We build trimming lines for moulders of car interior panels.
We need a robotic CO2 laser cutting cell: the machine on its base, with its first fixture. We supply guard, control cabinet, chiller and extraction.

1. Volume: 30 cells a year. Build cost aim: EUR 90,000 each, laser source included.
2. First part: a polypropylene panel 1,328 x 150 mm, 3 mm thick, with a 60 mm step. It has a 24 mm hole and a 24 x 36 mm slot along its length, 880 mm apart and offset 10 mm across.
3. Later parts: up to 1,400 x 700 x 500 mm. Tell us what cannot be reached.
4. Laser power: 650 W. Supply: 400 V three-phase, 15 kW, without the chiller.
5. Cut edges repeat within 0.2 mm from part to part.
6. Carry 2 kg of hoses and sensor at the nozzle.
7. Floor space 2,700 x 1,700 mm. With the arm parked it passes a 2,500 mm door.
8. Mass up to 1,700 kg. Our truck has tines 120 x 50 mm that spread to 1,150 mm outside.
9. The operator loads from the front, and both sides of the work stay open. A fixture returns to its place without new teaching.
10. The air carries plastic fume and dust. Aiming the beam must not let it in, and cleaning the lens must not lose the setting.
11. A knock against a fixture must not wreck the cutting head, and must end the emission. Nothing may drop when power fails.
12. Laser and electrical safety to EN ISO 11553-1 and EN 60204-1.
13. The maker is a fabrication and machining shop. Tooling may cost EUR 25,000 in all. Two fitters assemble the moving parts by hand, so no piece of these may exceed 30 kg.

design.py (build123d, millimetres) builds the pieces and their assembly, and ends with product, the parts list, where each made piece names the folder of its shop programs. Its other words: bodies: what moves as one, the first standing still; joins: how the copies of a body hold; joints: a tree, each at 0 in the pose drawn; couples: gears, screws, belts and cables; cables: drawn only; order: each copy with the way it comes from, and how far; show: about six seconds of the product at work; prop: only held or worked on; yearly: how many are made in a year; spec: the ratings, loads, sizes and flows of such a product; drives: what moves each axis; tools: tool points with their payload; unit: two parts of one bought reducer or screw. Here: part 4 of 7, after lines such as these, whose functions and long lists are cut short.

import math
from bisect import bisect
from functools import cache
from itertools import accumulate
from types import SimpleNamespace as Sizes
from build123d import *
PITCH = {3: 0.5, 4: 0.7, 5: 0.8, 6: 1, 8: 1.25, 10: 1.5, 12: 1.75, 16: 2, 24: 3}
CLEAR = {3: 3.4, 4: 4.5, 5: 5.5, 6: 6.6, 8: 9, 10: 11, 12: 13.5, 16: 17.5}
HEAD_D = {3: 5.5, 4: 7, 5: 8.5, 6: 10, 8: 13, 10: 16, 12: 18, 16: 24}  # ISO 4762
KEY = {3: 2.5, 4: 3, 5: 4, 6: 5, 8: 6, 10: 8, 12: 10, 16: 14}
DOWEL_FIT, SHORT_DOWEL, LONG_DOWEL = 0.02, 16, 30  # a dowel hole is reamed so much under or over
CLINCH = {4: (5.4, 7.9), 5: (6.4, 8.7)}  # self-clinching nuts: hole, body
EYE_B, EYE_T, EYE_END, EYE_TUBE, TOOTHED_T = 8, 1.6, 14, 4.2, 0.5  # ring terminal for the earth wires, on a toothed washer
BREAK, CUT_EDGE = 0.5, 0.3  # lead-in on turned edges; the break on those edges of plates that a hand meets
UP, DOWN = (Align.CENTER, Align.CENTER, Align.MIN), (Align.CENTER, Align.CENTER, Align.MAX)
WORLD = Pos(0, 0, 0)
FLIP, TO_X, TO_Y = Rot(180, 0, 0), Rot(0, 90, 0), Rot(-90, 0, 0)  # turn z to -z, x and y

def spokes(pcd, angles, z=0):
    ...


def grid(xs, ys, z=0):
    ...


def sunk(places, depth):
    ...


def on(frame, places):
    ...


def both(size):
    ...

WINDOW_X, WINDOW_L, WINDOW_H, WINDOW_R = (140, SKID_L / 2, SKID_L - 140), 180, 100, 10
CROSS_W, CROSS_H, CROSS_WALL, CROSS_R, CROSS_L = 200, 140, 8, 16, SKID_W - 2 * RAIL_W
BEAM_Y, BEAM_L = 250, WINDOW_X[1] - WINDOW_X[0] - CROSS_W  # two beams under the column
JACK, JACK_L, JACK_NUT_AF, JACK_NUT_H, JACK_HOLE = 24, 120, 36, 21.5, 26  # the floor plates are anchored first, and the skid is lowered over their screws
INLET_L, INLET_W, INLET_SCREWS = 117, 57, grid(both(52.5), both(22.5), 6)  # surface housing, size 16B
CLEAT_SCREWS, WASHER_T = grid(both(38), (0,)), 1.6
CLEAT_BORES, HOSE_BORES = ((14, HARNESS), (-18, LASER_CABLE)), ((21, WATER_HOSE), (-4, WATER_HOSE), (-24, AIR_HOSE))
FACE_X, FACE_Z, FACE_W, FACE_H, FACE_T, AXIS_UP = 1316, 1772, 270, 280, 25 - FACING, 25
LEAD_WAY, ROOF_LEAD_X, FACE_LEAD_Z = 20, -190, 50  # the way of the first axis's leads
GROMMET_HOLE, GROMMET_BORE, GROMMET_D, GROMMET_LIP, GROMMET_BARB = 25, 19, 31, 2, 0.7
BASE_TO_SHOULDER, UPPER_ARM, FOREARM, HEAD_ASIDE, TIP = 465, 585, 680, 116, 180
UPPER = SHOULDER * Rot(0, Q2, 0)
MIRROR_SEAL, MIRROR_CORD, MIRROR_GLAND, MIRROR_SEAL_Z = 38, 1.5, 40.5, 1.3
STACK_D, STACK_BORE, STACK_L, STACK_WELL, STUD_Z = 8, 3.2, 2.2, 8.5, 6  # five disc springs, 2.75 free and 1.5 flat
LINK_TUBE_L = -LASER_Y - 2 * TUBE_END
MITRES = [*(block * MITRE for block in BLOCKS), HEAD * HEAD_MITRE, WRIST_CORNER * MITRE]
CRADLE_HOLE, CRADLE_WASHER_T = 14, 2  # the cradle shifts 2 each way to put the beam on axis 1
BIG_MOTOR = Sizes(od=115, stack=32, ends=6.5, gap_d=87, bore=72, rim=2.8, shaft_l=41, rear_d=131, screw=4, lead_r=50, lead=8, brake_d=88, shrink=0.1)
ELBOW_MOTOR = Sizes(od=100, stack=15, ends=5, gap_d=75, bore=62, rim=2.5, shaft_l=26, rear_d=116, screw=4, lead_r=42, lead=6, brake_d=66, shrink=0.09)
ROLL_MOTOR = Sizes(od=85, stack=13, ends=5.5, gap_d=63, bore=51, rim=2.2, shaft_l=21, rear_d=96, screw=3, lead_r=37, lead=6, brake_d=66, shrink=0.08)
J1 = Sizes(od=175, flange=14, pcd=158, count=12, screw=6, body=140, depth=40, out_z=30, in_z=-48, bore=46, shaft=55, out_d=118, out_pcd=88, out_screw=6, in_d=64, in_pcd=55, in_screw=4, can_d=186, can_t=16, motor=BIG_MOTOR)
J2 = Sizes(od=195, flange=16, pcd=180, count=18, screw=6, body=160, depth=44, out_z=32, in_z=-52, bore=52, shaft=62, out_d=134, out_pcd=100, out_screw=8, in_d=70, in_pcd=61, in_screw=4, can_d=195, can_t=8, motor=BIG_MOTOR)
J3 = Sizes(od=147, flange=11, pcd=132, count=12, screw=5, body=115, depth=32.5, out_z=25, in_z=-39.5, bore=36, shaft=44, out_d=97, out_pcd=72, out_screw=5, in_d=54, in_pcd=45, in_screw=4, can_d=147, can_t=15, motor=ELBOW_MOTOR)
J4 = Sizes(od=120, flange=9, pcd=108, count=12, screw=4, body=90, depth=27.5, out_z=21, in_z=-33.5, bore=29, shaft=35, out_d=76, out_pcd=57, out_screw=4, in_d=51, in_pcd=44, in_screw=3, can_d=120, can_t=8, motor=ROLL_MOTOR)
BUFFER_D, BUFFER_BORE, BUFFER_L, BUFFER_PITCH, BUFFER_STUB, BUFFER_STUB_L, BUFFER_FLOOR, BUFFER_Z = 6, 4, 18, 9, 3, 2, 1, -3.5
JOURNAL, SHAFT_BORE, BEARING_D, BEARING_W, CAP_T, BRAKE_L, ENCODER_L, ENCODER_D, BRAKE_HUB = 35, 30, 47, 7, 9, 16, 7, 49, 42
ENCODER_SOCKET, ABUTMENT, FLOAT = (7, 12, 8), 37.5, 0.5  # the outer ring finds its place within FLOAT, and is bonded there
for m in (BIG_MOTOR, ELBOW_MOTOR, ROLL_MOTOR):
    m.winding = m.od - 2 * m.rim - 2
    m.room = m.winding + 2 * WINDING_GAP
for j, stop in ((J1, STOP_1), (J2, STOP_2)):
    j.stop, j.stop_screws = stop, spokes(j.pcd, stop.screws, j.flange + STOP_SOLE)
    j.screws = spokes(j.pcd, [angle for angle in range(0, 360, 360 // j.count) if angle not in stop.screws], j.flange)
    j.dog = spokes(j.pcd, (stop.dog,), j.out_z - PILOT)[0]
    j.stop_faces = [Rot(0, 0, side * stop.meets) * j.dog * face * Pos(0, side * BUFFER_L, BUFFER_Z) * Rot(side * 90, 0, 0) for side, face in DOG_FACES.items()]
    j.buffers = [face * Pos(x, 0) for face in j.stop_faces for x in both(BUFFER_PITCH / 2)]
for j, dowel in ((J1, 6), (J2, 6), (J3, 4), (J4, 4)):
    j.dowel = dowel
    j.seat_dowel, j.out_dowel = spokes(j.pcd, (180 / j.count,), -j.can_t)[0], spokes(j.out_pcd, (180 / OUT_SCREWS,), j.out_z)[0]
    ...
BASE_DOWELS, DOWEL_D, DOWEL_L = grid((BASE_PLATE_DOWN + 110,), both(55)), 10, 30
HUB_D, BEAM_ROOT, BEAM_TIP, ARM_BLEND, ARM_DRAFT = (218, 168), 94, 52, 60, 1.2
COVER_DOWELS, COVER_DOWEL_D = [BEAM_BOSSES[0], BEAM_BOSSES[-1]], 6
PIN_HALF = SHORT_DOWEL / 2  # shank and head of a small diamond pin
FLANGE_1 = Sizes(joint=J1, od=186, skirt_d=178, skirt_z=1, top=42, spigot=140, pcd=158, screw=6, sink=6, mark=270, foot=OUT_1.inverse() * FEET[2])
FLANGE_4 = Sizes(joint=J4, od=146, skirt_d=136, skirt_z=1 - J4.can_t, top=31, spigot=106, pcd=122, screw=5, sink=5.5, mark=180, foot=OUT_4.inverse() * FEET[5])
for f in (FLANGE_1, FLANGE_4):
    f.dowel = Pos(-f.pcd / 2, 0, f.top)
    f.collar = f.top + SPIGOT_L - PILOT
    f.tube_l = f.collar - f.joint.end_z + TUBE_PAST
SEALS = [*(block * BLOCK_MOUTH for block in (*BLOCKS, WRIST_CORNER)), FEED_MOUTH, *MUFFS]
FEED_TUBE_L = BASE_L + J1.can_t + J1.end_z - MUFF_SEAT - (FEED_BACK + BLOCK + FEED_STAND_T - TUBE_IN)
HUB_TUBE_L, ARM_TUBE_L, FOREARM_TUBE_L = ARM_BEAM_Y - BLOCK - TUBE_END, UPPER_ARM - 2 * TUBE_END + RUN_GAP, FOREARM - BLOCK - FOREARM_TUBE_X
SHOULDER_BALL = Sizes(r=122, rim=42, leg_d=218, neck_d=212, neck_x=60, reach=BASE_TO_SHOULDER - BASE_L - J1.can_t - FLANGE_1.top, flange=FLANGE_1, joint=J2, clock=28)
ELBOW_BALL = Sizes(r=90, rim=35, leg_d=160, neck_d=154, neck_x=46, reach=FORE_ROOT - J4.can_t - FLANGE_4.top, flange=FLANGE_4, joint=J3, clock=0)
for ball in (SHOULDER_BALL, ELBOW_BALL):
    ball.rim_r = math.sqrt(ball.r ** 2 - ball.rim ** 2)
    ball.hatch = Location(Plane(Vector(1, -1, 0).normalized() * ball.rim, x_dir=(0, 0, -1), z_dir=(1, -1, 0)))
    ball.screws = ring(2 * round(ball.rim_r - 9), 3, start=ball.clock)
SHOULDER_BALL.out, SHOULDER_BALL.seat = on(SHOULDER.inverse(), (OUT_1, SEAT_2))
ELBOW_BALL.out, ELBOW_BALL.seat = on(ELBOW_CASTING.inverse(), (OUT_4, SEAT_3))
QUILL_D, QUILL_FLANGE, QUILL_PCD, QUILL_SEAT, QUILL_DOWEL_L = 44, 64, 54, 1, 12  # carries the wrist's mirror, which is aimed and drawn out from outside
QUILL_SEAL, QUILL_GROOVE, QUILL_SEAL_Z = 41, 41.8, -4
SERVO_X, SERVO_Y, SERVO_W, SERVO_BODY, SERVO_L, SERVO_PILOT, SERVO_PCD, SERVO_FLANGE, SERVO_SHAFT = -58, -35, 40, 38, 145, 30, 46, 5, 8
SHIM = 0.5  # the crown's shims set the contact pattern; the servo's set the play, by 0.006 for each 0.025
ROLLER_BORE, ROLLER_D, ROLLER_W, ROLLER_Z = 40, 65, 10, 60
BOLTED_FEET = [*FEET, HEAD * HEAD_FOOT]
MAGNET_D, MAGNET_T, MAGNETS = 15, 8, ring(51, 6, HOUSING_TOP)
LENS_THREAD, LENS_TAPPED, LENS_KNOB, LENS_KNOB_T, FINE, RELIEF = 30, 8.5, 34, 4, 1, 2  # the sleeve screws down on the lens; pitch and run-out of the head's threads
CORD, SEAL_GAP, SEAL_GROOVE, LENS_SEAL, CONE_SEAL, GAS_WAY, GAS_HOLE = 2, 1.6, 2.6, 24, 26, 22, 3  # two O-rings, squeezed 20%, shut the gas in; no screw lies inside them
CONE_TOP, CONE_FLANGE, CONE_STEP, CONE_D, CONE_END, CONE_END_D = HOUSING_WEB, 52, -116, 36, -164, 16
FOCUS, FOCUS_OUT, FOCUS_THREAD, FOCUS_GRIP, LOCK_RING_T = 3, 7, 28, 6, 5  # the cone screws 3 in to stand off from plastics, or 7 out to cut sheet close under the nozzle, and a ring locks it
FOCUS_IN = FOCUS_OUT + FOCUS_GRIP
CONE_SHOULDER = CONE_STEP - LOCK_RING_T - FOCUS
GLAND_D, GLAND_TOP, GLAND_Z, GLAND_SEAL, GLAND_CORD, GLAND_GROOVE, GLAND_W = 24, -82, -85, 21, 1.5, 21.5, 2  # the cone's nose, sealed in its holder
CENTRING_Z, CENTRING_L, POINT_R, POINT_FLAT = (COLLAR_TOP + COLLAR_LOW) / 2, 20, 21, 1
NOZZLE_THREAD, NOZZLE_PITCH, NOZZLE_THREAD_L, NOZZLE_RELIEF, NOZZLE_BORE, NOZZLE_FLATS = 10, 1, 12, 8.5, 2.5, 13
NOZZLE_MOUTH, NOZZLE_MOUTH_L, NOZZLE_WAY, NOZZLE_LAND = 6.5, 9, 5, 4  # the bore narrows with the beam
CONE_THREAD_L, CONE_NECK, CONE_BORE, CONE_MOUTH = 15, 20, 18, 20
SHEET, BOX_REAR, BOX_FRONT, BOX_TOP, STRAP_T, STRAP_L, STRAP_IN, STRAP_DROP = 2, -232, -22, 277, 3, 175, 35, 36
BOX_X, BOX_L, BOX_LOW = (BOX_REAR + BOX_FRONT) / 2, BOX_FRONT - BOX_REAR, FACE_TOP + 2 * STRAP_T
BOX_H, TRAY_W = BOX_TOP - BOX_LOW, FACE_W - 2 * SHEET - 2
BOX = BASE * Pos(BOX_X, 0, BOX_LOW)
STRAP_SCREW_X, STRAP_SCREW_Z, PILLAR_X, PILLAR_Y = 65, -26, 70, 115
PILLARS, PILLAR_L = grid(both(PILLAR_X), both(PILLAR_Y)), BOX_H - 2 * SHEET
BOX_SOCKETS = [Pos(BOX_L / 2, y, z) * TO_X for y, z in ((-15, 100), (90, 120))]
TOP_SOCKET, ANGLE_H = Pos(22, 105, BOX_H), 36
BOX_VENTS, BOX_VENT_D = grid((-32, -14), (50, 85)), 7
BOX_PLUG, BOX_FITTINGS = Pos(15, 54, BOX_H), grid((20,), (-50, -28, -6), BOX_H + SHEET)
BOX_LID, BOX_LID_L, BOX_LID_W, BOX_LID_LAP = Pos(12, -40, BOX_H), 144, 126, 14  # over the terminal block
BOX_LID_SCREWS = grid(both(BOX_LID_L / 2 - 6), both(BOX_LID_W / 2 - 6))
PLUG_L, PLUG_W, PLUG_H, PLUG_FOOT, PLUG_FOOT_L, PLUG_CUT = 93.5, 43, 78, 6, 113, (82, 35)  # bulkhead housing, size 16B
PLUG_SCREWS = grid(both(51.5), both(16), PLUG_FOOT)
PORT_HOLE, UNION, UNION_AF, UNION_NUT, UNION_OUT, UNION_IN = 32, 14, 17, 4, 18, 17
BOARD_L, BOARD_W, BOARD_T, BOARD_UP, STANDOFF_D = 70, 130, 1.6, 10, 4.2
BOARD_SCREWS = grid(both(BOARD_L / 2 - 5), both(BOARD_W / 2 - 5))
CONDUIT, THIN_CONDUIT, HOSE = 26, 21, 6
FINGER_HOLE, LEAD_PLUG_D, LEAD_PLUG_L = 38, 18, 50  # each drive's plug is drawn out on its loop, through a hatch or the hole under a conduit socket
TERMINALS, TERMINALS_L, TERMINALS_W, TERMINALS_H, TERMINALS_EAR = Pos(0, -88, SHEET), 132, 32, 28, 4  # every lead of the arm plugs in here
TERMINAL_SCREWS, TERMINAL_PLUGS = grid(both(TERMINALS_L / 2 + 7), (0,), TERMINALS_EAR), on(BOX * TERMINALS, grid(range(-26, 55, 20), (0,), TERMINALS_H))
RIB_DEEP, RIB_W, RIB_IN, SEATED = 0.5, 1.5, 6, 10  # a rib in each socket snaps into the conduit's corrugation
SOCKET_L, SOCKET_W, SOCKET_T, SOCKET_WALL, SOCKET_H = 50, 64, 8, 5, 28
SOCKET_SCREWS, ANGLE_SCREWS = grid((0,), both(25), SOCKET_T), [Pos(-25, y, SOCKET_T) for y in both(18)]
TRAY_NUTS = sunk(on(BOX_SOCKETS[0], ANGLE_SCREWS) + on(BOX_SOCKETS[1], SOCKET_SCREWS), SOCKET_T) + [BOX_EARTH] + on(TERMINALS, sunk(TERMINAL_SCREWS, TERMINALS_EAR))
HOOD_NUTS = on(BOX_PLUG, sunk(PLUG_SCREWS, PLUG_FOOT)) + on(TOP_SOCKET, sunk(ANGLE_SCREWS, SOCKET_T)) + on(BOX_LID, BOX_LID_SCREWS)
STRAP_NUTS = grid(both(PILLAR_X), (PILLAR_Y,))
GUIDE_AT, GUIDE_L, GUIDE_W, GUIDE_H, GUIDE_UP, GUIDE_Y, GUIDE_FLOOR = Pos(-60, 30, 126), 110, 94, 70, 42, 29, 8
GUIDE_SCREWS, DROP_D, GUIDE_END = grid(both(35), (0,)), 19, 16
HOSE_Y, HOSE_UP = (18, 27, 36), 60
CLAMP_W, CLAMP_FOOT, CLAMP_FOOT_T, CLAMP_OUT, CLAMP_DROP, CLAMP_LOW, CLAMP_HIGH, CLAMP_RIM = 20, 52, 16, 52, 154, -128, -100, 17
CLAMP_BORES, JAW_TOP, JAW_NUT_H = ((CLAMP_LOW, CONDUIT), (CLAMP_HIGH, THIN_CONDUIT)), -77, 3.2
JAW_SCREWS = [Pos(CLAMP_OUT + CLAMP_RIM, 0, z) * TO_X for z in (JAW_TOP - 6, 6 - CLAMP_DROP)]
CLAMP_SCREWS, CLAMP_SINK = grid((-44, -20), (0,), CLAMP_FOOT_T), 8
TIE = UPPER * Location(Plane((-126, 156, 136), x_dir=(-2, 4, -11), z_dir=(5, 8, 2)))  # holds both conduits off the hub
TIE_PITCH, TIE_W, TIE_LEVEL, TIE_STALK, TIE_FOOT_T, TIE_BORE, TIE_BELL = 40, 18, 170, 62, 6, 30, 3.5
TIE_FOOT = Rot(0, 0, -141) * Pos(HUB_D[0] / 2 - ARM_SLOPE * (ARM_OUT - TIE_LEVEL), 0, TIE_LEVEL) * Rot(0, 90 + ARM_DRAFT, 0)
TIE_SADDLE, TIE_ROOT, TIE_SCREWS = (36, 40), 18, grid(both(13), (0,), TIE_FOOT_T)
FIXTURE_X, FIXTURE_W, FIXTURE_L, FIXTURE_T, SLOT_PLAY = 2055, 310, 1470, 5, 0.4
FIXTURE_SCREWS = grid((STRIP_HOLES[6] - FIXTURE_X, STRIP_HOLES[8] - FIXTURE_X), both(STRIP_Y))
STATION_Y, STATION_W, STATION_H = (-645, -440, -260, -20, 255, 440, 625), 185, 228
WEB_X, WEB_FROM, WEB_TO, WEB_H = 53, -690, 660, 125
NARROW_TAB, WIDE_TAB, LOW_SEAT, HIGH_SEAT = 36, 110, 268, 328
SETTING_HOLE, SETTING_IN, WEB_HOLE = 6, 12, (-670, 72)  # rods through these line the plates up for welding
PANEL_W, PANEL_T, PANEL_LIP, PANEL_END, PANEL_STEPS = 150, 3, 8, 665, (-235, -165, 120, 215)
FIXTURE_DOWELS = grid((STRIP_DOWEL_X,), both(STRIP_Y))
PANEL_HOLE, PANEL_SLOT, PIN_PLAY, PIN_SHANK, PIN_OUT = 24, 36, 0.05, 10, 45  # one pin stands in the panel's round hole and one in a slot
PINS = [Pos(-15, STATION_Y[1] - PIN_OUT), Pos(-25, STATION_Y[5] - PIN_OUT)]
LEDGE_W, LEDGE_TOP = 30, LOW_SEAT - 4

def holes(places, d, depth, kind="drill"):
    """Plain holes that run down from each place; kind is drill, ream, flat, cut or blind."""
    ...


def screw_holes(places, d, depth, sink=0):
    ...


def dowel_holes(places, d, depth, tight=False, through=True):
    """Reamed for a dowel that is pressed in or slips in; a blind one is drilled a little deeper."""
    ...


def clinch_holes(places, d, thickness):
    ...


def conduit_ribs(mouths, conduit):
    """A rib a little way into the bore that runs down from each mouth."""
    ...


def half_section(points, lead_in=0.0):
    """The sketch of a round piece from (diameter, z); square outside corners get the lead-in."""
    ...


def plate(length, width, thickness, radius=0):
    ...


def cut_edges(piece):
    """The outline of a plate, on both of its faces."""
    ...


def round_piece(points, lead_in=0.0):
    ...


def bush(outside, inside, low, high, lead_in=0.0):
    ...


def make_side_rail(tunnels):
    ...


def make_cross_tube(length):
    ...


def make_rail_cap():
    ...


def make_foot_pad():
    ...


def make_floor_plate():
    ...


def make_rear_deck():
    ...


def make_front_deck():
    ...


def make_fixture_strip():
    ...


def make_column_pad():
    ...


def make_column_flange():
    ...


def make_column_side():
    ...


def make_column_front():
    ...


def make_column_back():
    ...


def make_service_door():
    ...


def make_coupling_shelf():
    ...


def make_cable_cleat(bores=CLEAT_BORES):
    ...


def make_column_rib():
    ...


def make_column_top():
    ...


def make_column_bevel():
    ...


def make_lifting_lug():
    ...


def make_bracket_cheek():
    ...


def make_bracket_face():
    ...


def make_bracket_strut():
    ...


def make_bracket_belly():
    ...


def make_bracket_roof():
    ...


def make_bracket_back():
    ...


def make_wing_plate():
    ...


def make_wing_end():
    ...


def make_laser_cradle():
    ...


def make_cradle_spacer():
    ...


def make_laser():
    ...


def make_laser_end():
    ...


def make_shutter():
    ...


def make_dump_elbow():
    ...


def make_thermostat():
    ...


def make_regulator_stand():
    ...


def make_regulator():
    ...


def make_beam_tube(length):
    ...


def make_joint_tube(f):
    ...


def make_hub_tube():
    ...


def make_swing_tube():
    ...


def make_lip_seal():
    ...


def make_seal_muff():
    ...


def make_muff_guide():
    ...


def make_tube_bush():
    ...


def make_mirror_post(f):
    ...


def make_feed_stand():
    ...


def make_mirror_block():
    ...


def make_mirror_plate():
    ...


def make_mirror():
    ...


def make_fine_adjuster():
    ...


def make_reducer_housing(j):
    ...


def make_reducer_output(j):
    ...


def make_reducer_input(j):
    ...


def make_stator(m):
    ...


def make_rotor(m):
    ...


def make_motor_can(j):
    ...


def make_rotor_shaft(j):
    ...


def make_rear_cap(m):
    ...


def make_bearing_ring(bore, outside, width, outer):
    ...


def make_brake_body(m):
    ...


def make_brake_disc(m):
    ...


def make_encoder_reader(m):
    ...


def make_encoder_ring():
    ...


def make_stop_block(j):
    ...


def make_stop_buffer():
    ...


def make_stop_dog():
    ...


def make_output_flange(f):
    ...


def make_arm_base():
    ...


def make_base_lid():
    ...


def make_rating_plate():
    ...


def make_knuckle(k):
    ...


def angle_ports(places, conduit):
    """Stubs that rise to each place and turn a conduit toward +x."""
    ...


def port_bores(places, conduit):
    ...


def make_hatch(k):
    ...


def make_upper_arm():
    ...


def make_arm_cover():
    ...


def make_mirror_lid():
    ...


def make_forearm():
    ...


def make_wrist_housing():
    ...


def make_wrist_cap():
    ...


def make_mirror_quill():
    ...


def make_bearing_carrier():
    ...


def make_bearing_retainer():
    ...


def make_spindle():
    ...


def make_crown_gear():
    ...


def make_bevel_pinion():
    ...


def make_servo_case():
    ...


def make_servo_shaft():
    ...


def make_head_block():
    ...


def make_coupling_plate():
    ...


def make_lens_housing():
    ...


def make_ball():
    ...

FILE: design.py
def make_nozzle_cone():
    nose, start, root, core = GLAND_D - 0.1, CONE_STEP + FOCUS_IN, FOCUS_THREAD - 1.5 * FINE, NOZZLE_THREAD - NOZZLE_PITCH
    with BuildPart() as cone:
        revolve(half_section([(CONE_BORE, GLAND_TOP), (nose - 1, GLAND_TOP), (nose, GLAND_TOP - BREAK), (nose, GLAND_Z + GLAND_W / 2), (GLAND_GROOVE, GLAND_Z + GLAND_W / 2), (GLAND_GROOVE, GLAND_Z - GLAND_W / 2),
                              (nose, GLAND_Z - GLAND_W / 2), (nose, start), (root, start), (FOCUS_THREAD, start - 0.75), (FOCUS_THREAD, CONE_SHOULDER + RELIEF), (root, CONE_SHOULDER + RELIEF), (root, CONE_SHOULDER),
                              (CONE_D, CONE_SHOULDER), (CONE_D, CONE_SHOULDER - 1), (CONE_END_D, CONE_END), (NOZZLE_THREAD, CONE_END), (NOZZLE_THREAD, CONE_END + CONE_THREAD_L),
                              (core, CONE_END + CONE_THREAD_L), (core, CONE_END + CONE_NECK), (CONE_BORE, CONE_END + CONE_NECK)]), Axis.Z)
    return cone.part

def make_nozzle():
    length, relief, mouth = TIP + CONE_END, NOZZLE_RELIEF, NOZZLE_THREAD_L - NOZZLE_MOUTH_L
    with BuildPart() as nozzle:
        revolve(half_section([(NOZZLE_MOUTH, NOZZLE_THREAD_L), (relief, NOZZLE_THREAD_L), (NOZZLE_THREAD, NOZZLE_THREAD_L - 0.75), (NOZZLE_THREAD, 2), (relief, 2), (relief, 0), (CONE_END_D - 1, 0), (CONE_END_D - 1, -5),
                              (5, -length), (NOZZLE_BORE, -length), (NOZZLE_BORE, NOZZLE_LAND - length), (NOZZLE_WAY, NOZZLE_LAND - length), (NOZZLE_WAY, mouth), (NOZZLE_MOUTH, mouth)]), Axis.Z)
        with Locations(*grid((0,), both(NOZZLE_FLATS / 2 + 1))):
            Box(CONE_END_D, 2, length, align=DOWN, mode=Mode.SUBTRACT)  # spanner flats
    return nozzle.part


# ================================================================ junction box and dress
def bent(points, thickness, length):
    """The sketch of a folded strip across x, from the points (y, z) of its outline, the outer face first."""
    with BuildSketch(Plane.YZ.offset(-length / 2)) as strip:
        Polygon(*points, align=None)
        half = len(points) // 2
        for corners, radius in ((points[1:half - 1], 2 * thickness), (points[half + 1:-1], thickness)):
            fillet([v for v in strip.vertices() if any(math.dist((v.X, v.Y), p) < 0.01 for p in corners)], radius)
    return strip.sketch.face()


def make_box_strap():
    out = FACE_W / 2 + STRAP_T
    with BuildPart() as strap:
        extrude(bent([(out - STRAP_IN, 0), (out, 0), (out, -STRAP_DROP), (out - STRAP_T, -STRAP_DROP), (out - STRAP_T, -STRAP_T), (out - STRAP_IN, -STRAP_T)], STRAP_T, STRAP_L), STRAP_L, dir=(1, 0, 0))
        holes([Pos(x, out, STRAP_SCREW_Z) * TO_Y for x in both(STRAP_SCREW_X)], CLEAR[6], STRAP_T, "cut")
        clinch_holes(STRAP_NUTS, 5, STRAP_T)
    return strap.part


def make_box_tray():
    half, top = BOX_L / 2, BOX_H - SHEET - 1
    with BuildPart() as tray:
        extrude(Rot(0, 0, 90) * bent([(-half, top), (-half, 0), (half, 0), (half, top), (half - SHEET, top), (half - SHEET, SHEET), (SHEET - half, SHEET), (SHEET - half, top)], SHEET, TRAY_W), TRAY_W, dir=(0, 1, 0))
        holes(sunk(PILLARS, -SHEET), CLEAR[5], SHEET, "cut")
        holes(sunk(BOARD_SCREWS, -SHEET), STANDOFF_D, SHEET)
        holes(BOX_SOCKETS, PORT_HOLE, SHEET, "cut")
        holes([Pos(ROOF_LEAD_X - BOX_X, 0, SHEET)], GROMMET_HOLE, SHEET, "cut")
        clinch_holes(TRAY_NUTS, 4, SHEET)
    return tray.part


def make_box_hood():
    half = FACE_W / 2
    with BuildPart() as hood:
        extrude(bent([(-half, 1), (-half, BOX_H), (half, BOX_H), (half, 1), (half - SHEET, 1), (half - SHEET, BOX_H - SHEET), (SHEET - half, BOX_H - SHEET), (SHEET - half, 1)], SHEET, BOX_L), BOX_L, dir=(1, 0, 0))
        holes(sunk(PILLARS, -BOX_H), CLEAR[5], SHEET, "cut")
        holes([TOP_SOCKET], PORT_HOLE, SHEET, "cut")
        with Locations(BOX_PLUG):
            Box(*PLUG_CUT, SHEET, align=DOWN, mode=Mode.SUBTRACT)
        holes([Pos(p.position.X, side * half, p.position.Y) * Rot(-90 * side, 0, 0) for p in BOX_VENTS for side in (-1, 1)], BOX_VENT_D, SHEET, "cut")
        clinch_holes(HOOD_NUTS, 4, SHEET)
        with Locations(BOX_LID * FLIP):
            add(plate(BOX_LID_L - 2 * BOX_LID_LAP, BOX_LID_W - 2 * BOX_LID_LAP, SHEET, BOX_LID_LAP), mode=Mode.SUBTRACT)
    return hood.part


def make_box_lid():
    with BuildPart() as lid:
        add(plate(BOX_LID_L, BOX_LID_W, SHEET, 5))
        with Locations(*BOX_LID_SCREWS):
            Hole(CLEAR[4] / 2)
        with Locations(*on(BOX_LID.inverse(), BOX_FITTINGS)):
            Hole((UNION + 0.5) / 2)
    return lid.part


def make_grommet():
    with BuildPart() as grommet:
        with Locations((0, 0, SHEET)):
            Cylinder(GROMMET_D / 2, GROMMET_LIP, align=UP)
        fillet(grommet.edges().group_by(Axis.Z)[-1], GROMMET_LIP / 2)
        Cone(GROMMET_HOLE / 2 - BREAK, GROMMET_HOLE / 2 + GROMMET_BARB, GROMMET_LIP, align=DOWN)
        Cylinder(GROMMET_HOLE / 2, SHEET, align=UP)
        Hole(GROMMET_BORE / 2)
    return grommet.part


def make_pillar(d, length, stud):
    with BuildPart() as pillar:
        with BuildSketch():
            RegularPolygon(0.85 * d, 6, major_radius=False)
        extrude(amount=length)
        Cylinder(d / 2, stud, align=DOWN)
        holes([Pos(0, 0, length)], d, 2.5 * d)
    return pillar.part


def make_brake_board():
    with BuildPart() as board:
        Box(BOARD_L, BOARD_W, BOARD_T, align=UP)
        with Locations(*BOARD_SCREWS):
            Hole(1.6)
    return board.part


def make_plug(foot_l, foot_w, screws, mated):
    with BuildPart() as plug:
        Box(PLUG_L, PLUG_W, PLUG_H, align=UP)
        fillet(plug.edges().filter_by(Axis.Z), 4)
        chamfer(plug.edges().group_by(Axis.Z)[-1], 2)
        add(plate(foot_l, foot_w, PLUG_FOOT, 4))
        with Locations((0, 0, 24 if mated else PLUG_H - 8)):
            Box(PLUG_L + 1, PLUG_W + 6, 8)  # locking lever
        with Locations(Pos(-PLUG_L / 2, 0, PLUG_H - 20) * Rot(0, -90, 0)):
            Cylinder(18, 16, align=UP)  # gland
        if not mated:
            with Locations((0, 0, PLUG_H)):
                Box(*PLUG_CUT, 12, align=DOWN, mode=Mode.SUBTRACT)  # takes the cabinet's plug
        screw_holes(screws, 4, PLUG_FOOT)
    return plug.part


def make_terminal_block():
    with BuildPart() as block:
        add(plate(TERMINALS_L, TERMINALS_W, TERMINALS_H - 12, 2))
        add(plate(TERMINALS_L + 28, TERMINALS_W / 2, TERMINALS_EAR, 2))
        with Locations(*on((BOX * TERMINALS).inverse(), TERMINAL_PLUGS)):
            Box(14, TERMINALS_W - 4, 12, align=DOWN)  # the keyed plugs of one axis
        screw_holes(TERMINAL_SCREWS, 4, TERMINALS_EAR)
    return block.part


def make_lead_plug():
    d, length = LEAD_PLUG_D, LEAD_PLUG_L
    return round_piece([(0, 0), (d - 2, 0), (d - 2, 0.4 * length), (d, 0.4 * length), (d, 0.6 * length), (d - 2, 0.6 * length), (d - 2, length), (0, length)], 0.3)  # a mated pair


def hexagon(flats, bore, height):
    with BuildPart() as piece:
        with BuildSketch():
            RegularPolygon(flats / 2, 6, major_radius=False)
            Circle(bore / 2, mode=Mode.SUBTRACT)
        extrude(amount=height)
    return piece.part


def make_bulkhead_union():
    with BuildPart() as union:
        add(round_piece([(4.1, -UNION_IN), (11, -UNION_IN), (11, 5 - UNION_IN), (UNION, 5 - UNION_IN), (UNION, 0), (11, 0), (11, UNION_OUT), (HOSE + 0.1, UNION_OUT), (HOSE + 0.1, 2), (4.1, 2)]))
        add(hexagon(UNION_AF, 10, UNION_NUT))
    return union.part


def make_push_in_fitting():
    return round_piece([(2.5, -4), (5, -4), (5, 0), (11, 0), (11, 15), (9, 15), (9, 17), (11, 17), (11, 18), (6.1, 18), (6.1, 4), (2.5, 4)])


def make_conduit_socket():
    with BuildPart() as socket:
        add(plate(SOCKET_L, SOCKET_W, SOCKET_T, 6))
        Cylinder(THIN_CONDUIT / 2 + SOCKET_WALL, SOCKET_H, align=UP)
        chamfer(socket.edges().group_by(Axis.Z)[-1], 2)
        Cylinder(PORT_HOLE / 2 - 0.3, SHEET + 1, align=DOWN)  # lines the hole under it
        Hole((THIN_CONDUIT + 1) / 2)
        conduit_ribs([Pos(0, 0, SOCKET_H)], THIN_CONDUIT)
        screw_holes(SOCKET_SCREWS, 4, SOCKET_T)
    return socket.part


def make_angle_socket(conduit):
    port = [Pos(0, 0, ANGLE_H)]
    with BuildPart() as socket:
        add(plate(SOCKET_W, SOCKET_L, SOCKET_T, 6))
        angle_ports(port, conduit)
        Cylinder(PORT_HOLE / 2 - 0.3, SHEET + 1, align=DOWN)  # lines the hole in the box
        port_bores(port, conduit)
        holes([WORLD], conduit, SHEET + 1)
        screw_holes(ANGLE_SCREWS, 4, SOCKET_T)
    return socket.part


def make_conduit_guide():
    rear, front = (Pos(side * GUIDE_L / 2, 0, GUIDE_UP) * Rot(0, side * 90, 0) for side in (-1, 1))
    with BuildPart() as guide:  # every conduit ends here, in a ribbed socket
        Box(GUIDE_L, GUIDE_W, GUIDE_H, align=UP)
        chamfer(guide.edges(), 1.5)
        for y, conduit, ends, depth in ((-GUIDE_Y, CONDUIT, (rear, front), GUIDE_L / 2), (GUIDE_Y, THIN_CONDUIT, (rear, front), GUIDE_L / 2), (0, THIN_CONDUIT, (rear,), GUIDE_L / 2 + 14)):
            mouths = on(Pos(0, y, 0), ends)
            holes(mouths, conduit + 1, depth)
            with Locations(*mouths):
                Cone(conduit / 2 + 0.5, conduit / 2 + 1.5, 2, align=DOWN, mode=Mode.SUBTRACT)
            conduit_ribs(mouths, conduit)
        holes([FLIP], DROP_D, GUIDE_UP)
        holes(on(Pos(0, 0, HOSE_UP - GUIDE_UP), [Pos(0, y, 0) * rear for y in HOSE_Y]), HOSE + 0.2, GUIDE_END + 1)
        with Locations((0, 0, GUIDE_UP + 6)):  # the hoses cross here to the open end of the elbow's conduit
            Box(GUIDE_L - 2 * GUIDE_END, GUIDE_W - 10, GUIDE_H - GUIDE_UP - 10, align=UP, mode=Mode.SUBTRACT)
        screw_holes(sunk(GUIDE_SCREWS, -GUIDE_H), 5, GUIDE_H, sink=GUIDE_H - GUIDE_FLOOR)
    return guide.part


def clamp_bores():
    for z, conduit in CLAMP_BORES:
        mouth = [Pos(CLAMP_OUT, CLAMP_W / 2, z) * TO_Y]
        holes(mouth, conduit + 1, CLAMP_W)
        conduit_ribs(mouth, conduit)
    screw_holes(JAW_SCREWS, 4, 2 * CLAMP_RIM)


def make_conduit_clamp():
    with BuildPart() as clamp:
        with BuildSketch(Plane.XZ):
            Polygon((-CLAMP_FOOT, 0), (4, 0), (CLAMP_OUT - CLAMP_RIM, -40), (CLAMP_OUT - CLAMP_RIM, -CLAMP_DROP), (CLAMP_OUT + CLAMP_RIM, -CLAMP_DROP), (CLAMP_OUT + CLAMP_RIM, -50), (20, CLAMP_FOOT_T), (-CLAMP_FOOT, CLAMP_FOOT_T), align=None)
        extrude(amount=CLAMP_W / 2, both=True)
        clamp_bores()
        with Locations((CLAMP_OUT + CLAMP_RIM, 0, JAW_TOP + BREAK)):
            Box(2 * CLAMP_RIM, CLAMP_W, CLAMP_DROP, align=DOWN, mode=Mode.SUBTRACT)
        screw_holes(CLAMP_SCREWS, 4, CLAMP_FOOT_T, CLAMP_SINK)
    return clamp.part


def make_clamp_jaw():
    with BuildPart() as jaw:  # comes off, so that the conduits are laid in from the side
        with Locations((CLAMP_OUT, 0, JAW_TOP)):
            Box(2 * CLAMP_RIM, CLAMP_W, CLAMP_DROP + JAW_TOP, align=DOWN)
        clamp_bores()
        split(bisect_by=Plane.YZ.offset(CLAMP_OUT))
    return jaw.part


def make_hub_clamp():
    band = Plane((UPPER * TO_Y * TIE_FOOT).inverse() * TIE)
    with BuildPart() as clamp:
        with Locations((0, 0, -3)):
            add(plate(*TIE_SADDLE, TIE_FOOT_T + 3, 4))
        with Locations(Pos(0, 0, -HUB_D[0] / 2) * TO_X):
            Cylinder(HUB_D[0] / 2, 2 * TIE_SADDLE[0], mode=Mode.SUBTRACT)  # sits on the hub
        Cone(TIE_ROOT / 2, 7, TIE_STALK, align=UP)
        with BuildSketch(band):
            SlotCenterToCenter(TIE_PITCH, TIE_BORE + 2 * SOCKET_WALL + 1)
        extrude(amount=TIE_W / 2, both=True)
        with BuildSketch(Plane.XZ, mode=Mode.PRIVATE) as bell:  # a loose eye with a bell mouth at each end
            Rectangle(TIE_BORE / 2 + TIE_BELL, 2 * TIE_W, align=(Align.MIN, Align.CENTER))
            with Locations((TIE_BORE / 2 + TIE_BELL + 1, 0)):
                Ellipse(TIE_BELL + 1, TIE_W / 2 + BREAK, mode=Mode.SUBTRACT)
        for eye in on(band.location, grid(both(TIE_PITCH / 2), (0,))):
            revolve(eye * bell.sketch.face(), Axis(eye), mode=Mode.SUBTRACT)
        screw_holes(TIE_SCREWS, 4, TIE_FOOT_T)
    return clamp.part


# ================================================================ fixture
def make_fixture_base():
    with BuildPart() as base:
        add(plate(FIXTURE_W, FIXTURE_L, FIXTURE_T, 2))
        with Locations(*FIXTURE_SCREWS):
            Hole(CLEAR[10] / 2)
        dowel_holes(sunk(FIXTURE_DOWELS, -FIXTURE_T), DOWEL_D, FIXTURE_T)
    return base.part


def make_fixture_web():
    with BuildPart() as web:
        with BuildSketch():
            with Locations((WEB_FROM, 0)):
                Rectangle(WEB_TO - WEB_FROM, WEB_H, align=Align.MIN)
            with Locations(WEB_HOLE):
                Circle(SETTING_HOLE / 2, mode=Mode.SUBTRACT)
            with Locations(*[(y, WEB_H) for y in STATION_Y]):
                Rectangle(FIXTURE_T + SLOT_PLAY, WEB_H + 1, mode=Mode.SUBTRACT)
        extrude(amount=FIXTURE_T)
        chamfer(cut_edges(web), CUT_EDGE)
    return web.part


def make_station(tab, seat):
    with BuildPart() as station:
        with BuildSketch():
            Rectangle(STATION_W, STATION_H, align=(Align.CENTER, Align.MIN))
            Rectangle(tab, seat, align=(Align.CENTER, Align.MIN))
            with Locations((SETTING_IN - STATION_W / 2, STATION_H - SETTING_IN), (0, LOW_SEAT - SETTING_IN)):
                Circle(SETTING_HOLE / 2, mode=Mode.SUBTRACT)
            with Locations((-WEB_X, 0), (WEB_X, 0)):
                Rectangle(FIXTURE_T + SLOT_PLAY, WEB_H + 1, mode=Mode.SUBTRACT)
        extrude(amount=FIXTURE_T)
        chamfer(cut_edges(station), CUT_EDGE)
    return station.part


def make_pin_ledge():
    with BuildPart() as ledge:
        with BuildSketch():
            Circle(LEDGE_W / 2)
            Rectangle(LEDGE_W, PIN_OUT - FIXTURE_T / 2, align=(Align.CENTER, Align.MIN))
        extrude(amount=FIXTURE_T)
        dowel_holes([Pos(0, 0, FIXTURE_T)], PIN_SHANK, FIXTURE_T, tight=True)
    return ledge.part


def make_locating_pin():
    d, land = PANEL_HOLE - PIN_PLAY, LOW_SEAT - LEDGE_TOP + PANEL_T - 1
    return round_piece([(0, -2 * FIXTURE_T), (PIN_SHANK + DOWEL_FIT, -2 * FIXTURE_T), (PIN_SHANK + DOWEL_FIT, 0), (d, 0), (d, land), (d - 3, land + 2.5), (0, land + 2.5)], BREAK)


def panel_side(rise, depth):
    a, b, c, d = PANEL_STEPS
    top = [(-PANEL_END, LOW_SEAT), (a, LOW_SEAT), (b, HIGH_SEAT), (c, HIGH_SEAT), (d, LOW_SEAT), (PANEL_END, LOW_SEAT)]
    with BuildSketch(Plane.YZ) as side:
        Polygon(*[(y, z + rise - depth) for y, z in top], *[(y, z + rise) for y, z in reversed(top)], align=None)
        fillet([v for v in side.vertices() if abs(v.X) < PANEL_END - 1], 40)
    return side.sketch.face()


def make_workpiece():
    with BuildPart() as panel:
        extrude(panel_side(PANEL_T, PANEL_T + PANEL_LIP), PANEL_W, both=True)
        with BuildSketch():
            RectangleRounded(PANEL_W, 2 * PANEL_END - 2, 40)
        extrude(amount=2 * HIGH_SEAT, mode=Mode.INTERSECT)
        with BuildPart(mode=Mode.SUBTRACT):
            extrude(panel_side(0, 2 * PANEL_LIP), PANEL_W, both=True)
            with BuildSketch():
                RectangleRounded(PANEL_W - 2 * PANEL_T, 2 * (PANEL_END - PANEL_T) - 2, 40 - PANEL_T)
            extrude(amount=2 * HIGH_SEAT, mode=Mode.INTERSECT)
        with BuildSketch():
            with Locations(PINS[0]):
                Circle(PANEL_HOLE / 2)
            with Locations(Pos(-15, -605), Pos(-10, -205), PINS[1]):
                SlotOverall(PANEL_SLOT, PANEL_HOLE, rotation=90)
        extrude(amount=2 * HIGH_SEAT, mode=Mode.SUBTRACT)
    return panel.part


# ================================================================ standard parts
@cache
def cap_screw(d, length):
    with BuildPart() as screw:  # ISO 4762
        revolve(half_section([(0, -length), (0.85 * d, -length), (d, 0.1 * d - length), (d, 0), (HEAD_D[d], 0), (HEAD_D[d], 0.9 * d), (HEAD_D[d] - 0.2 * d, d), (0, d)]), Axis.Z)
        with BuildSketch(Plane.XY.offset(d)):
            RegularPolygon(KEY[d] / 2, 6, major_radius=False)
        extrude(amount=-0.55 * d, mode=Mode.SUBTRACT)
    return screw.part


def sunk_screw(d, length):
    head = 2.24 * d
    with BuildPart() as screw:  # ISO 10642
        revolve(half_section([(0, -length), (0.8 * d, -length), (d, 0.1 * d - length), (d, (d - head) / 2), (head, 0), (0, 0)]), Axis.Z)
        with BuildSketch():
            RegularPolygon(KEY[d - 1] / 2, 6, major_radius=False)
        extrude(amount=-0.5 * d, mode=Mode.SUBTRACT)
    return screw.part


@cache
def set_screw(d, length):
    with BuildPart() as screw:  # ISO 4026
        revolve(half_section([(0, -length), (0.75 * d, -length), (d, 0.12 * d - length), (d, 0), (0, 0)]), Axis.Z)
        with BuildSketch():
            RegularPolygon(d / 4, 6, major_radius=False)
        extrude(amount=-0.6 * d, mode=Mode.SUBTRACT)
    return screw.part


def make_jack_screw():
    return bush(JACK, 0, -JACK_L, 0, 0.6)  # locked in its floor plate; the nut under the pad levels, the one in the rail clamps


def make_clinch_nut(d):
    shank, body = CLINCH[d]
    return round_piece([(d, -0.9), (shank, -0.9), (shank, 0), (body, 0), (body, 2), (d, 2)])


def make_cone_point_screw():
    with BuildPart() as screw:  # ISO 4027
        revolve(half_section([(0, -CENTRING_L), (POINT_FLAT, -CENTRING_L), (4, 2 - POINT_FLAT / 2 - CENTRING_L), (4, 0), (0, 0)]), Axis.Z)
        with BuildSketch():
            RegularPolygon(1, 6, major_radius=False)
        extrude(amount=-2.5, mode=Mode.SUBTRACT)
    return screw.part


def make_ring_terminal():
    with BuildPart() as terminal:
        with BuildSketch():
            Circle(EYE_B / 2)
            Rectangle(EYE_END / 2 + 1, EYE_TUBE - 1, align=(Align.MIN, Align.CENTER))
            Circle(2.15, mode=Mode.SUBTRACT)
        extrude(amount=EYE_T)
        with Locations(Pos(EYE_END / 2, 0, EYE_TUBE / 2 + 0.05) * TO_X):
            Cylinder(EYE_TUBE / 2, EYE_END / 2, align=UP)
            with Locations((0, 0, 1.5)):
                Cylinder(1.3, EYE_END / 2, align=UP, mode=Mode.SUBTRACT)
    return terminal.part


@cache
def make_dowel(d, length):
    return bush(d, 0, 0, length, d / 10)


def make_diamond_pin(d, length, shank):
    """Beyond its round shank and an undercut it bears on two lands along x, a sixth of d wide, and gives way along y."""
    with BuildPart() as pin:
        add(make_dowel(d, length))
        with BuildSketch(Plane.XY.offset(shank)):
            Circle(d)
            Polygon((-0.62 * d, 0), (0, -0.4 * d), (0.62 * d, 0), (0, 0.4 * d), align=None, mode=Mode.SUBTRACT)
        extrude(amount=length, mode=Mode.SUBTRACT)
        with BuildSketch(Plane.XY.offset(shank)):
            Circle(d)
            Circle(0.43 * d, mode=Mode.SUBTRACT)
        extrude(amount=d / 10, mode=Mode.SUBTRACT)
    return pin.part


def make_o_ring(bore, cord=CORD):
    with BuildPart() as seal:
        Torus((bore + cord) / 2, cord / 2)
    return seal.part


# ================================================================ words for product
def copies(name, first, last):
    return [f"{name}-{k}" for k in range(first, last + 1)]


def spot(frame, x=0, y=0, z=0):
    return [round(v, 4) for v in (frame * Pos(x, y, z)).position]


def way(frame, x=0, y=0, z=1):
    return [round(v, 6) for v in ((frame * Pos(x, y, z)).position - frame.position).normalized()]


def threads(places, d, depth, male=False, pitch=None):
    return [{"male": male, "d": d, "pitch": pitch or PITCH[d], "from": spot(place), "to": spot(place, z=-depth)} for place in places]


def step(names, frame, travel, then=None):
    """These come in along the frame's z; inside a link they get there by the way `then`."""
    heading = way(frame, z=travel)
    return {"put": names, "path": [[abs(travel) * v for v in heading], then]} if then else {"put": names, "from": heading, "travel": abs(travel)}


def trio(name, k):
    return copies(name, 3 * k - 2, 3 * k)


def mirror_copies(k):
    return [f"Block dowel-{k}", *trio("Block screw", k), f"Mirror plate-{k}", f"Mirror-{k}", f"Mirror seal-{k}", f"Mirror spring-{k}", f"Mirror stud-{k}", *trio("Mirror screw", k), *trio("Mirror jack", k)]


def sealed_block(k):
    return {"group": f"block {k}", "steps": [{"put": [f"Mirror block-{k}"]}, step([f"Lip seal-{k}"], SEALS[k - 1], 10)]}


def hung_mirror(k):
    """Mirror k goes onto its holder, and is drawn home from behind."""
    return [step([f"Mirror-{k}"], MITRES[k - 1], -10), step([f"Mirror spring-{k}"], MITRES[k - 1], 30), step([f"Mirror stud-{k}"], MITRES[k - 1], 35)]


def mirror_steps(k, then=None):
    """Block k is bolted down, and its mirror goes on over the screws."""
    mitre = MITRES[k - 1]
    return [
        step(trio("Block screw", k), BOLTED_FEET[k - 1], 64, then),
        {"group": f"mirror {k}", "steps": [{"put": [f"Mirror plate-{k}"]}, step(trio("Mirror jack", k), mitre, 10), step([f"Mirror seal-{k}"], mitre, -5), *hung_mirror(k)]},
        step([f"@mirror {k}"], mitre, 15, then),
        step(trio("Mirror screw", k), mitre, 18, then),
    ]


def buffer_steps(first, seat, j):
    return [step(copies("Stop buffer", first + 2 * k, first + 2 * k + 1), seat * face, BUFFER_STUB_L + 1, [30 * v for v in way(seat)]) for k, face in enumerate(j.stop_faces)]


def via(body, frame, *points):
    """Points of a cable on one body: x, y, z, and the heading where something guides it."""
    return [[body, spot(frame, *p[:3]), way(frame, *p[3:]) if p[3:] else None] for p in points]


def route(*legs):
    """Between its guides a cable follows the circle through each point and its neighbours."""
    points = [list(point) for leg in legs for point in leg]
    for before, point, after in zip(points, points[1:], points[2:]):
        a, b = Vector(point[1]) - Vector(before[1]), Vector(after[1]) - Vector(point[1])
        point[2] = point[2] or [round(v, 4) for v in (a.normalized() * b.length + b.normalized() * a.length).normalized()]
    return points


def inside(conduit, x, y):
    """The points of a lead that lies in a conduit, x and y off its middle where it enters."""
    mouth = Plane((0, 0, 0), z_dir=conduit[0][2])
    side, last, points = mouth.x_dir * x + mouth.y_dir * y, mouth.z_dir, []
    for body, middle, heading in conduit:
        ahead = Vector(heading).normalized()
        side, last = side - (last + ahead) * (side.dot(ahead) / (1 + last.dot(ahead))), ahead
        points.append([body, [round(v, 4) for v in Vector(middle) + side], heading])
    return points


def seated(conduit):
    """A conduit with both ends pushed home in their sockets."""
    first, last = ([body, [round(v, 4) for v in Vector(point) + Vector(heading) * push], heading] for (body, point, heading), push in ((conduit[0], -SEATED), (conduit[-1], SEATED)))
    return [first, *conduit, last]


def cable(d, finish, *legs):
    return {"d": d, "finish": finish, "through": route(*legs)}


def leads(d, *legs, ends=((), (), ())):
    """Motor, brake and encoder lead of one axis, side by side."""
    kinds = ((d, "orange", 0, -2.2), (4, "grey", -2.1, d / 2 - 0.4), (4, "green", 2.1, d / 2 - 0.4))
    return [cable(size, f"{colour} plastic", inside(route(*legs), x, y), end) for (size, colour, x, y), end in zip(kinds, ends)]


def drive_leads(body, seat, j, *legs):
    """The three leads to a cartridge; they part behind it."""
    m, rim = j.motor, j.motor.brake_d / 2
    return leads(m.lead, *legs, via(body, seat, (m.lead_r - 2, -4, j.end_z - 38, 0, 0, 1)), ends=(
        via(body, seat, (m.lead_r, 0, j.end_z, 0, 0, 1), (m.lead_r, 0, j.stack_z - m.ends, 0, 0, 1)),
        via(body, seat * Rot(0, 0, -15), (rim + 13, 0, j.end_z, 0, 0, 1), (rim, 0, j.end_z + 16, -1, 0, 0.2)),
        via(body, seat, (rim - 4, 0, j.end_z - ENCODER_SOCKET[2], 0, 0, 1))))


def tie(point, d):
    """A cable tie round a point of a run."""
    body, middle, heading = point
    return cable(2, "white plastic", *(via(body, Plane(middle, z_dir=heading).location * place, (0, 0, 0, 0, 1, 0)) for place in spokes(d, range(0, 360, 71))))


if __name__ == "__main__":
    side_rail = make_side_rail(WINDOW_X[:2])
    opposite_rail = make_side_rail(WINDOW_X[1:])  # stands the other way round
    cross_tube = make_cross_tube(CROSS_L)
    column_beam = make_cross_tube(BEAM_L)
    rail_cap = make_rail_cap()
    foot_pad = make_foot_pad()
    rear_deck = make_rear_deck()
    front_deck = make_front_deck()
    fixture_strip = make_fixture_strip()
    column_pad = make_column_pad()
    floor_plate = make_floor_plate()
    jack_screw = make_jack_screw()
    jack_nut = hexagon(JACK_NUT_AF, JACK, JACK_NUT_H)
    column_flange = make_column_flange()
    column_side = make_column_side()
    column_front = make_column_front()
    column_back = make_column_back()
    column_rib = make_column_rib()
    column_top = make_column_top()
    column_bevel = make_column_bevel()
    lifting_lug = make_lifting_lug()
    bracket_cheek = make_bracket_cheek()
    bracket_face = make_bracket_face()
    bracket_strut = make_bracket_strut()
    bracket_belly = make_bracket_belly()
    bracket_roof = make_bracket_roof()
    bracket_back = make_bracket_back()
    wing_end = make_wing_end()
    wing_plate = make_wing_plate()
    coupling_shelf = make_coupling_shelf()
    column_screw = cap_screw(16, 45)
    service_door = make_service_door()
    door_screw = cap_screw(6, 12)
    harness_plug = make_plug(PLUG_FOOT_L, PLUG_W, PLUG_SCREWS, True)
    inlet_socket = make_plug(INLET_L, INLET_W, INLET_SCREWS, False)
    laser_socket = make_plug(INLET_L, INLET_W, INLET_SCREWS, False)
    inlet_screw = cap_screw(4, 12)
    earth_terminal = make_ring_terminal()
    toothed_washer = bush(EYE_B, 4.3, 0, TOOTHED_T)
    earth_screw = cap_screw(4, 8)
    cable_cleat = make_cable_cleat()
    hose_cleat = make_cable_cleat(HOSE_BORES)
    cleat_washer = bush(12, 6.4, 0, WASHER_T)
    cleat_screw = cap_screw(6, 60)
    mirror_block = make_mirror_block()
    lip_seal = make_lip_seal()
    block_dowel = make_dowel(4, SHORT_DOWEL)
    mirror_plate = make_mirror_plate()
    mirror = make_mirror()
    laser_cradle = make_laser_cradle()
    laser = make_laser()
    laser_end = make_laser_end()
    shutter = make_shutter()
    shutter_seal = make_o_ring(CONE_SEAL)
    dump_elbow = make_dump_elbow()
    dump_thermostat = make_thermostat()
    feed_stand = make_feed_stand()
    cradle_spacer = make_cradle_spacer()
    laser_screw = cap_screw(8, 25)
    link_tube = make_beam_tube(LINK_TUBE_L)
    mirror_screw = cap_screw(3, 12)
    mirror_jack = make_fine_adjuster()
    mirror_seal = make_o_ring(MIRROR_SEAL, MIRROR_CORD)
    mirror_spring = bush(STACK_D, STACK_BORE, 0, STACK_L)
    mirror_stud = cap_screw(3, 8)
    cradle_washer = bush(20, 10.5, 0, CRADLE_WASHER_T)
    cradle_screw = cap_screw(10, 40)
    tube_bush = make_tube_bush()
    feed_tube = make_beam_tube(FEED_TUBE_L)
    seal_muff = make_seal_muff()
    muff_guide = make_muff_guide()
    muff_guide_screw = cap_screw(3, 35)
    block_screw = cap_screw(4, 16)
    regulator_stand = make_regulator_stand()
    purge_regulator = make_regulator()
    regulator_screw = cap_screw(5, 16)
    stand_screw = cap_screw(5, 20)
    rotor_bearing_outer = make_bearing_ring(JOURNAL, BEARING_D, BEARING_W, True)
    rotor_bearing_inner = make_bearing_ring(JOURNAL, BEARING_D, BEARING_W, False)
    conduit_socket = make_conduit_socket()
    base_dowel = make_dowel(DOWEL_D, DOWEL_L)
    long_dowel_6 = make_dowel(6, LONG_DOWEL)
    short_dowel_6 = make_dowel(6, SHORT_DOWEL)
    long_dowel_4 = make_dowel(4, LONG_DOWEL)
    short_dowel_4 = make_dowel(4, SHORT_DOWEL)
    diamond_pin_6 = make_diamond_pin(6, SHORT_DOWEL, PIN_HALF)
    diamond_pin_4 = make_diamond_pin(4, SHORT_DOWEL, PIN_HALF)
    arm_base = make_arm_base()
    base_screw = cap_screw(12, 40)

    reducer_1_housing = make_reducer_housing(J1)
    reducer_1_output = make_reducer_output(J1)
    reducer_1_input = make_reducer_input(J1)
    rotor_shaft_1 = make_rotor_shaft(J1)
    motor_can_1 = make_motor_can(J1)
    big_stator = make_stator(BIG_MOTOR)
    big_rotor = make_rotor(BIG_MOTOR)
    big_rear_cap = make_rear_cap(BIG_MOTOR)
    big_brake_body = make_brake_body(BIG_MOTOR)
    big_brake_disc = make_brake_disc(BIG_MOTOR)
    big_encoder_reader = make_encoder_reader(BIG_MOTOR)
    big_encoder_ring = make_encoder_ring()
    big_rotor_screw = cap_screw(4, 45)
    cap_screw_m4 = cap_screw(4, 16)
    brake_screw = cap_screw(3, 25)
    reducer_screw_1 = cap_screw(6, 40)
    stop_block_1 = make_stop_block(J1)
    stop_block_2 = make_stop_block(J2)
    stop_buffer = make_stop_buffer()
    stop_screw_1 = sunk_screw(6, 45)
    stop_dog = make_stop_dog()
    dog_screw = cap_screw(5, 8)
    base_lid = make_base_lid()
    lid_screw = cap_screw(4, 10)
    rating_plate = make_rating_plate()
    rating_screw = cap_screw(3, 8)
    shoulder = make_knuckle(SHOULDER_BALL)
    shoulder_flange = make_output_flange(FLANGE_1)
    shoulder_flange_screw = cap_screw(6, 20)
    shoulder_tube = make_joint_tube(FLANGE_1)
    shoulder_post = make_mirror_post(FLANGE_1)
    output_screw_1 = cap_screw(6, 35)
    reducer_2_housing = make_reducer_housing(J2)
    reducer_2_output = make_reducer_output(J2)
    reducer_2_input = make_reducer_input(J2)
    rotor_shaft_2 = make_rotor_shaft(J2)
    motor_can_2 = make_motor_can(J2)
    reducer_screw_2 = cap_screw(6, 35)
    stop_screw_2 = sunk_screw(6, 40)
    shoulder_hatch = make_hatch(SHOULDER_BALL)
    hatch_screw = cap_screw(4, 16)
    conduit_guide = make_conduit_guide()
    guide_screw = cap_screw(5, 16)
    upper_arm = make_upper_arm()
    hub_tube = make_hub_tube()
    output_screw_2 = cap_screw(8, 25)
    forearm = make_forearm()
    reducer_4_housing = make_reducer_housing(J4)
    reducer_4_output = make_reducer_output(J4)
    reducer_4_input = make_reducer_input(J4)
    rotor_shaft_4 = make_rotor_shaft(J4)
    motor_can_4 = make_motor_can(J4)
    roll_stator = make_stator(ROLL_MOTOR)
    roll_rotor = make_rotor(ROLL_MOTOR)
    roll_rear_cap = make_rear_cap(ROLL_MOTOR)
    small_brake_body = make_brake_body(ELBOW_MOTOR)
    small_brake_disc = make_brake_disc(ELBOW_MOTOR)
    small_encoder_reader = make_encoder_reader(ELBOW_MOTOR)
    small_encoder_ring = make_encoder_ring()
    roll_rotor_screw = cap_screw(3, 25)
    cap_screw_m3 = cap_screw(3, 16)
    reducer_screw_4 = cap_screw(4, 25)
    socket_screw = cap_screw(4, 16)
    elbow = make_knuckle(ELBOW_BALL)
    elbow_flange = make_output_flange(FLANGE_4)
    elbow_flange_screw = cap_screw(5, 16)
    elbow_tube = make_joint_tube(FLANGE_4)
    elbow_post = make_mirror_post(FLANGE_4)
    output_screw_4 = cap_screw(4, 30)
    reducer_3_housing = make_reducer_housing(J3)
    reducer_3_output = make_reducer_output(J3)
    reducer_3_input = make_reducer_input(J3)
    rotor_shaft_3 = make_rotor_shaft(J3)
    motor_can_3 = make_motor_can(J3)
    elbow_stator = make_stator(ELBOW_MOTOR)
    elbow_rotor = make_rotor(ELBOW_MOTOR)
    elbow_rear_cap = make_rear_cap(ELBOW_MOTOR)
    elbow_rotor_screw = cap_screw(4, 30)
    reducer_screw_3 = cap_screw(5, 35)
    output_screw_3 = cap_screw(5, 16)
    arm_tube = make_beam_tube(ARM_TUBE_L)
    arm_cover = make_arm_cover()
    cover_dowel = make_dowel(COVER_DOWEL_D, SHORT_DOWEL)
    cover_screw = cap_screw(5, 16)
    mirror_lid = make_mirror_lid()
    mirror_lid_screw = cap_screw(3, 6)
    conduit_clamp = make_conduit_clamp()
    clamp_screw = cap_screw(4, 12)
    clamp_jaw = make_clamp_jaw()
    jaw_screw = cap_screw(4, 40)
    jaw_nut = hexagon(7, 4, JAW_NUT_H)
    hub_clamp = make_hub_clamp()
    elbow_hatch = make_hatch(ELBOW_BALL)
    wrist_housing = make_wrist_housing()
    bearing_carrier = make_bearing_carrier()
    swing_bearing_outer = make_bearing_ring(ROLLER_BORE, ROLLER_D, ROLLER_W, True)
    swing_bearing_inner = make_bearing_ring(ROLLER_BORE, ROLLER_D, ROLLER_W, False)
    bearing_retainer = make_bearing_retainer()
    retainer_screw = cap_screw(3, 12)
    head_block = make_head_block()
    spindle = make_spindle()
    crown_shim = bush(50, ROLLER_BORE + 0.1, 0, SHIM)
    crown_gear = make_crown_gear()
    swing_tube = make_swing_tube()
    crown_screw = cap_screw(3, 25)
    carrier_screw = cap_screw(3, 12)
    swing_servo = make_servo_case()
    swing_servo_shaft = make_servo_shaft()
    bevel_pinion = make_bevel_pinion()
    pinion_screw = set_screw(4, 6)
    servo_shim = bush(42, SERVO_PILOT + 0.1, 0, SHIM)
    servo_screw = cap_screw(3, 12)
    forearm_tube = make_beam_tube(FOREARM_TUBE_L)
    wrist_cap = make_wrist_cap()
    wrist_cap_screw = cap_screw(3, 16)
    quill_dowel = make_dowel(4, QUILL_DOWEL_L)
    mirror_quill = make_mirror_quill()
    quill_seal = make_o_ring(QUILL_SEAL)
    quill_screw = cap_screw(3, 14)
    wrist_screw = cap_screw(5, 12)
    grease_plug = set_screw(6, 6)
    coupling_plate = make_coupling_plate()
    coupling_screw = cap_screw(3, 12)
    lens_housing = make_lens_housing()
    coupling_ball = make_ball()
    coupling_magnet = bush(MAGNET_D, 0, 0, MAGNET_T)
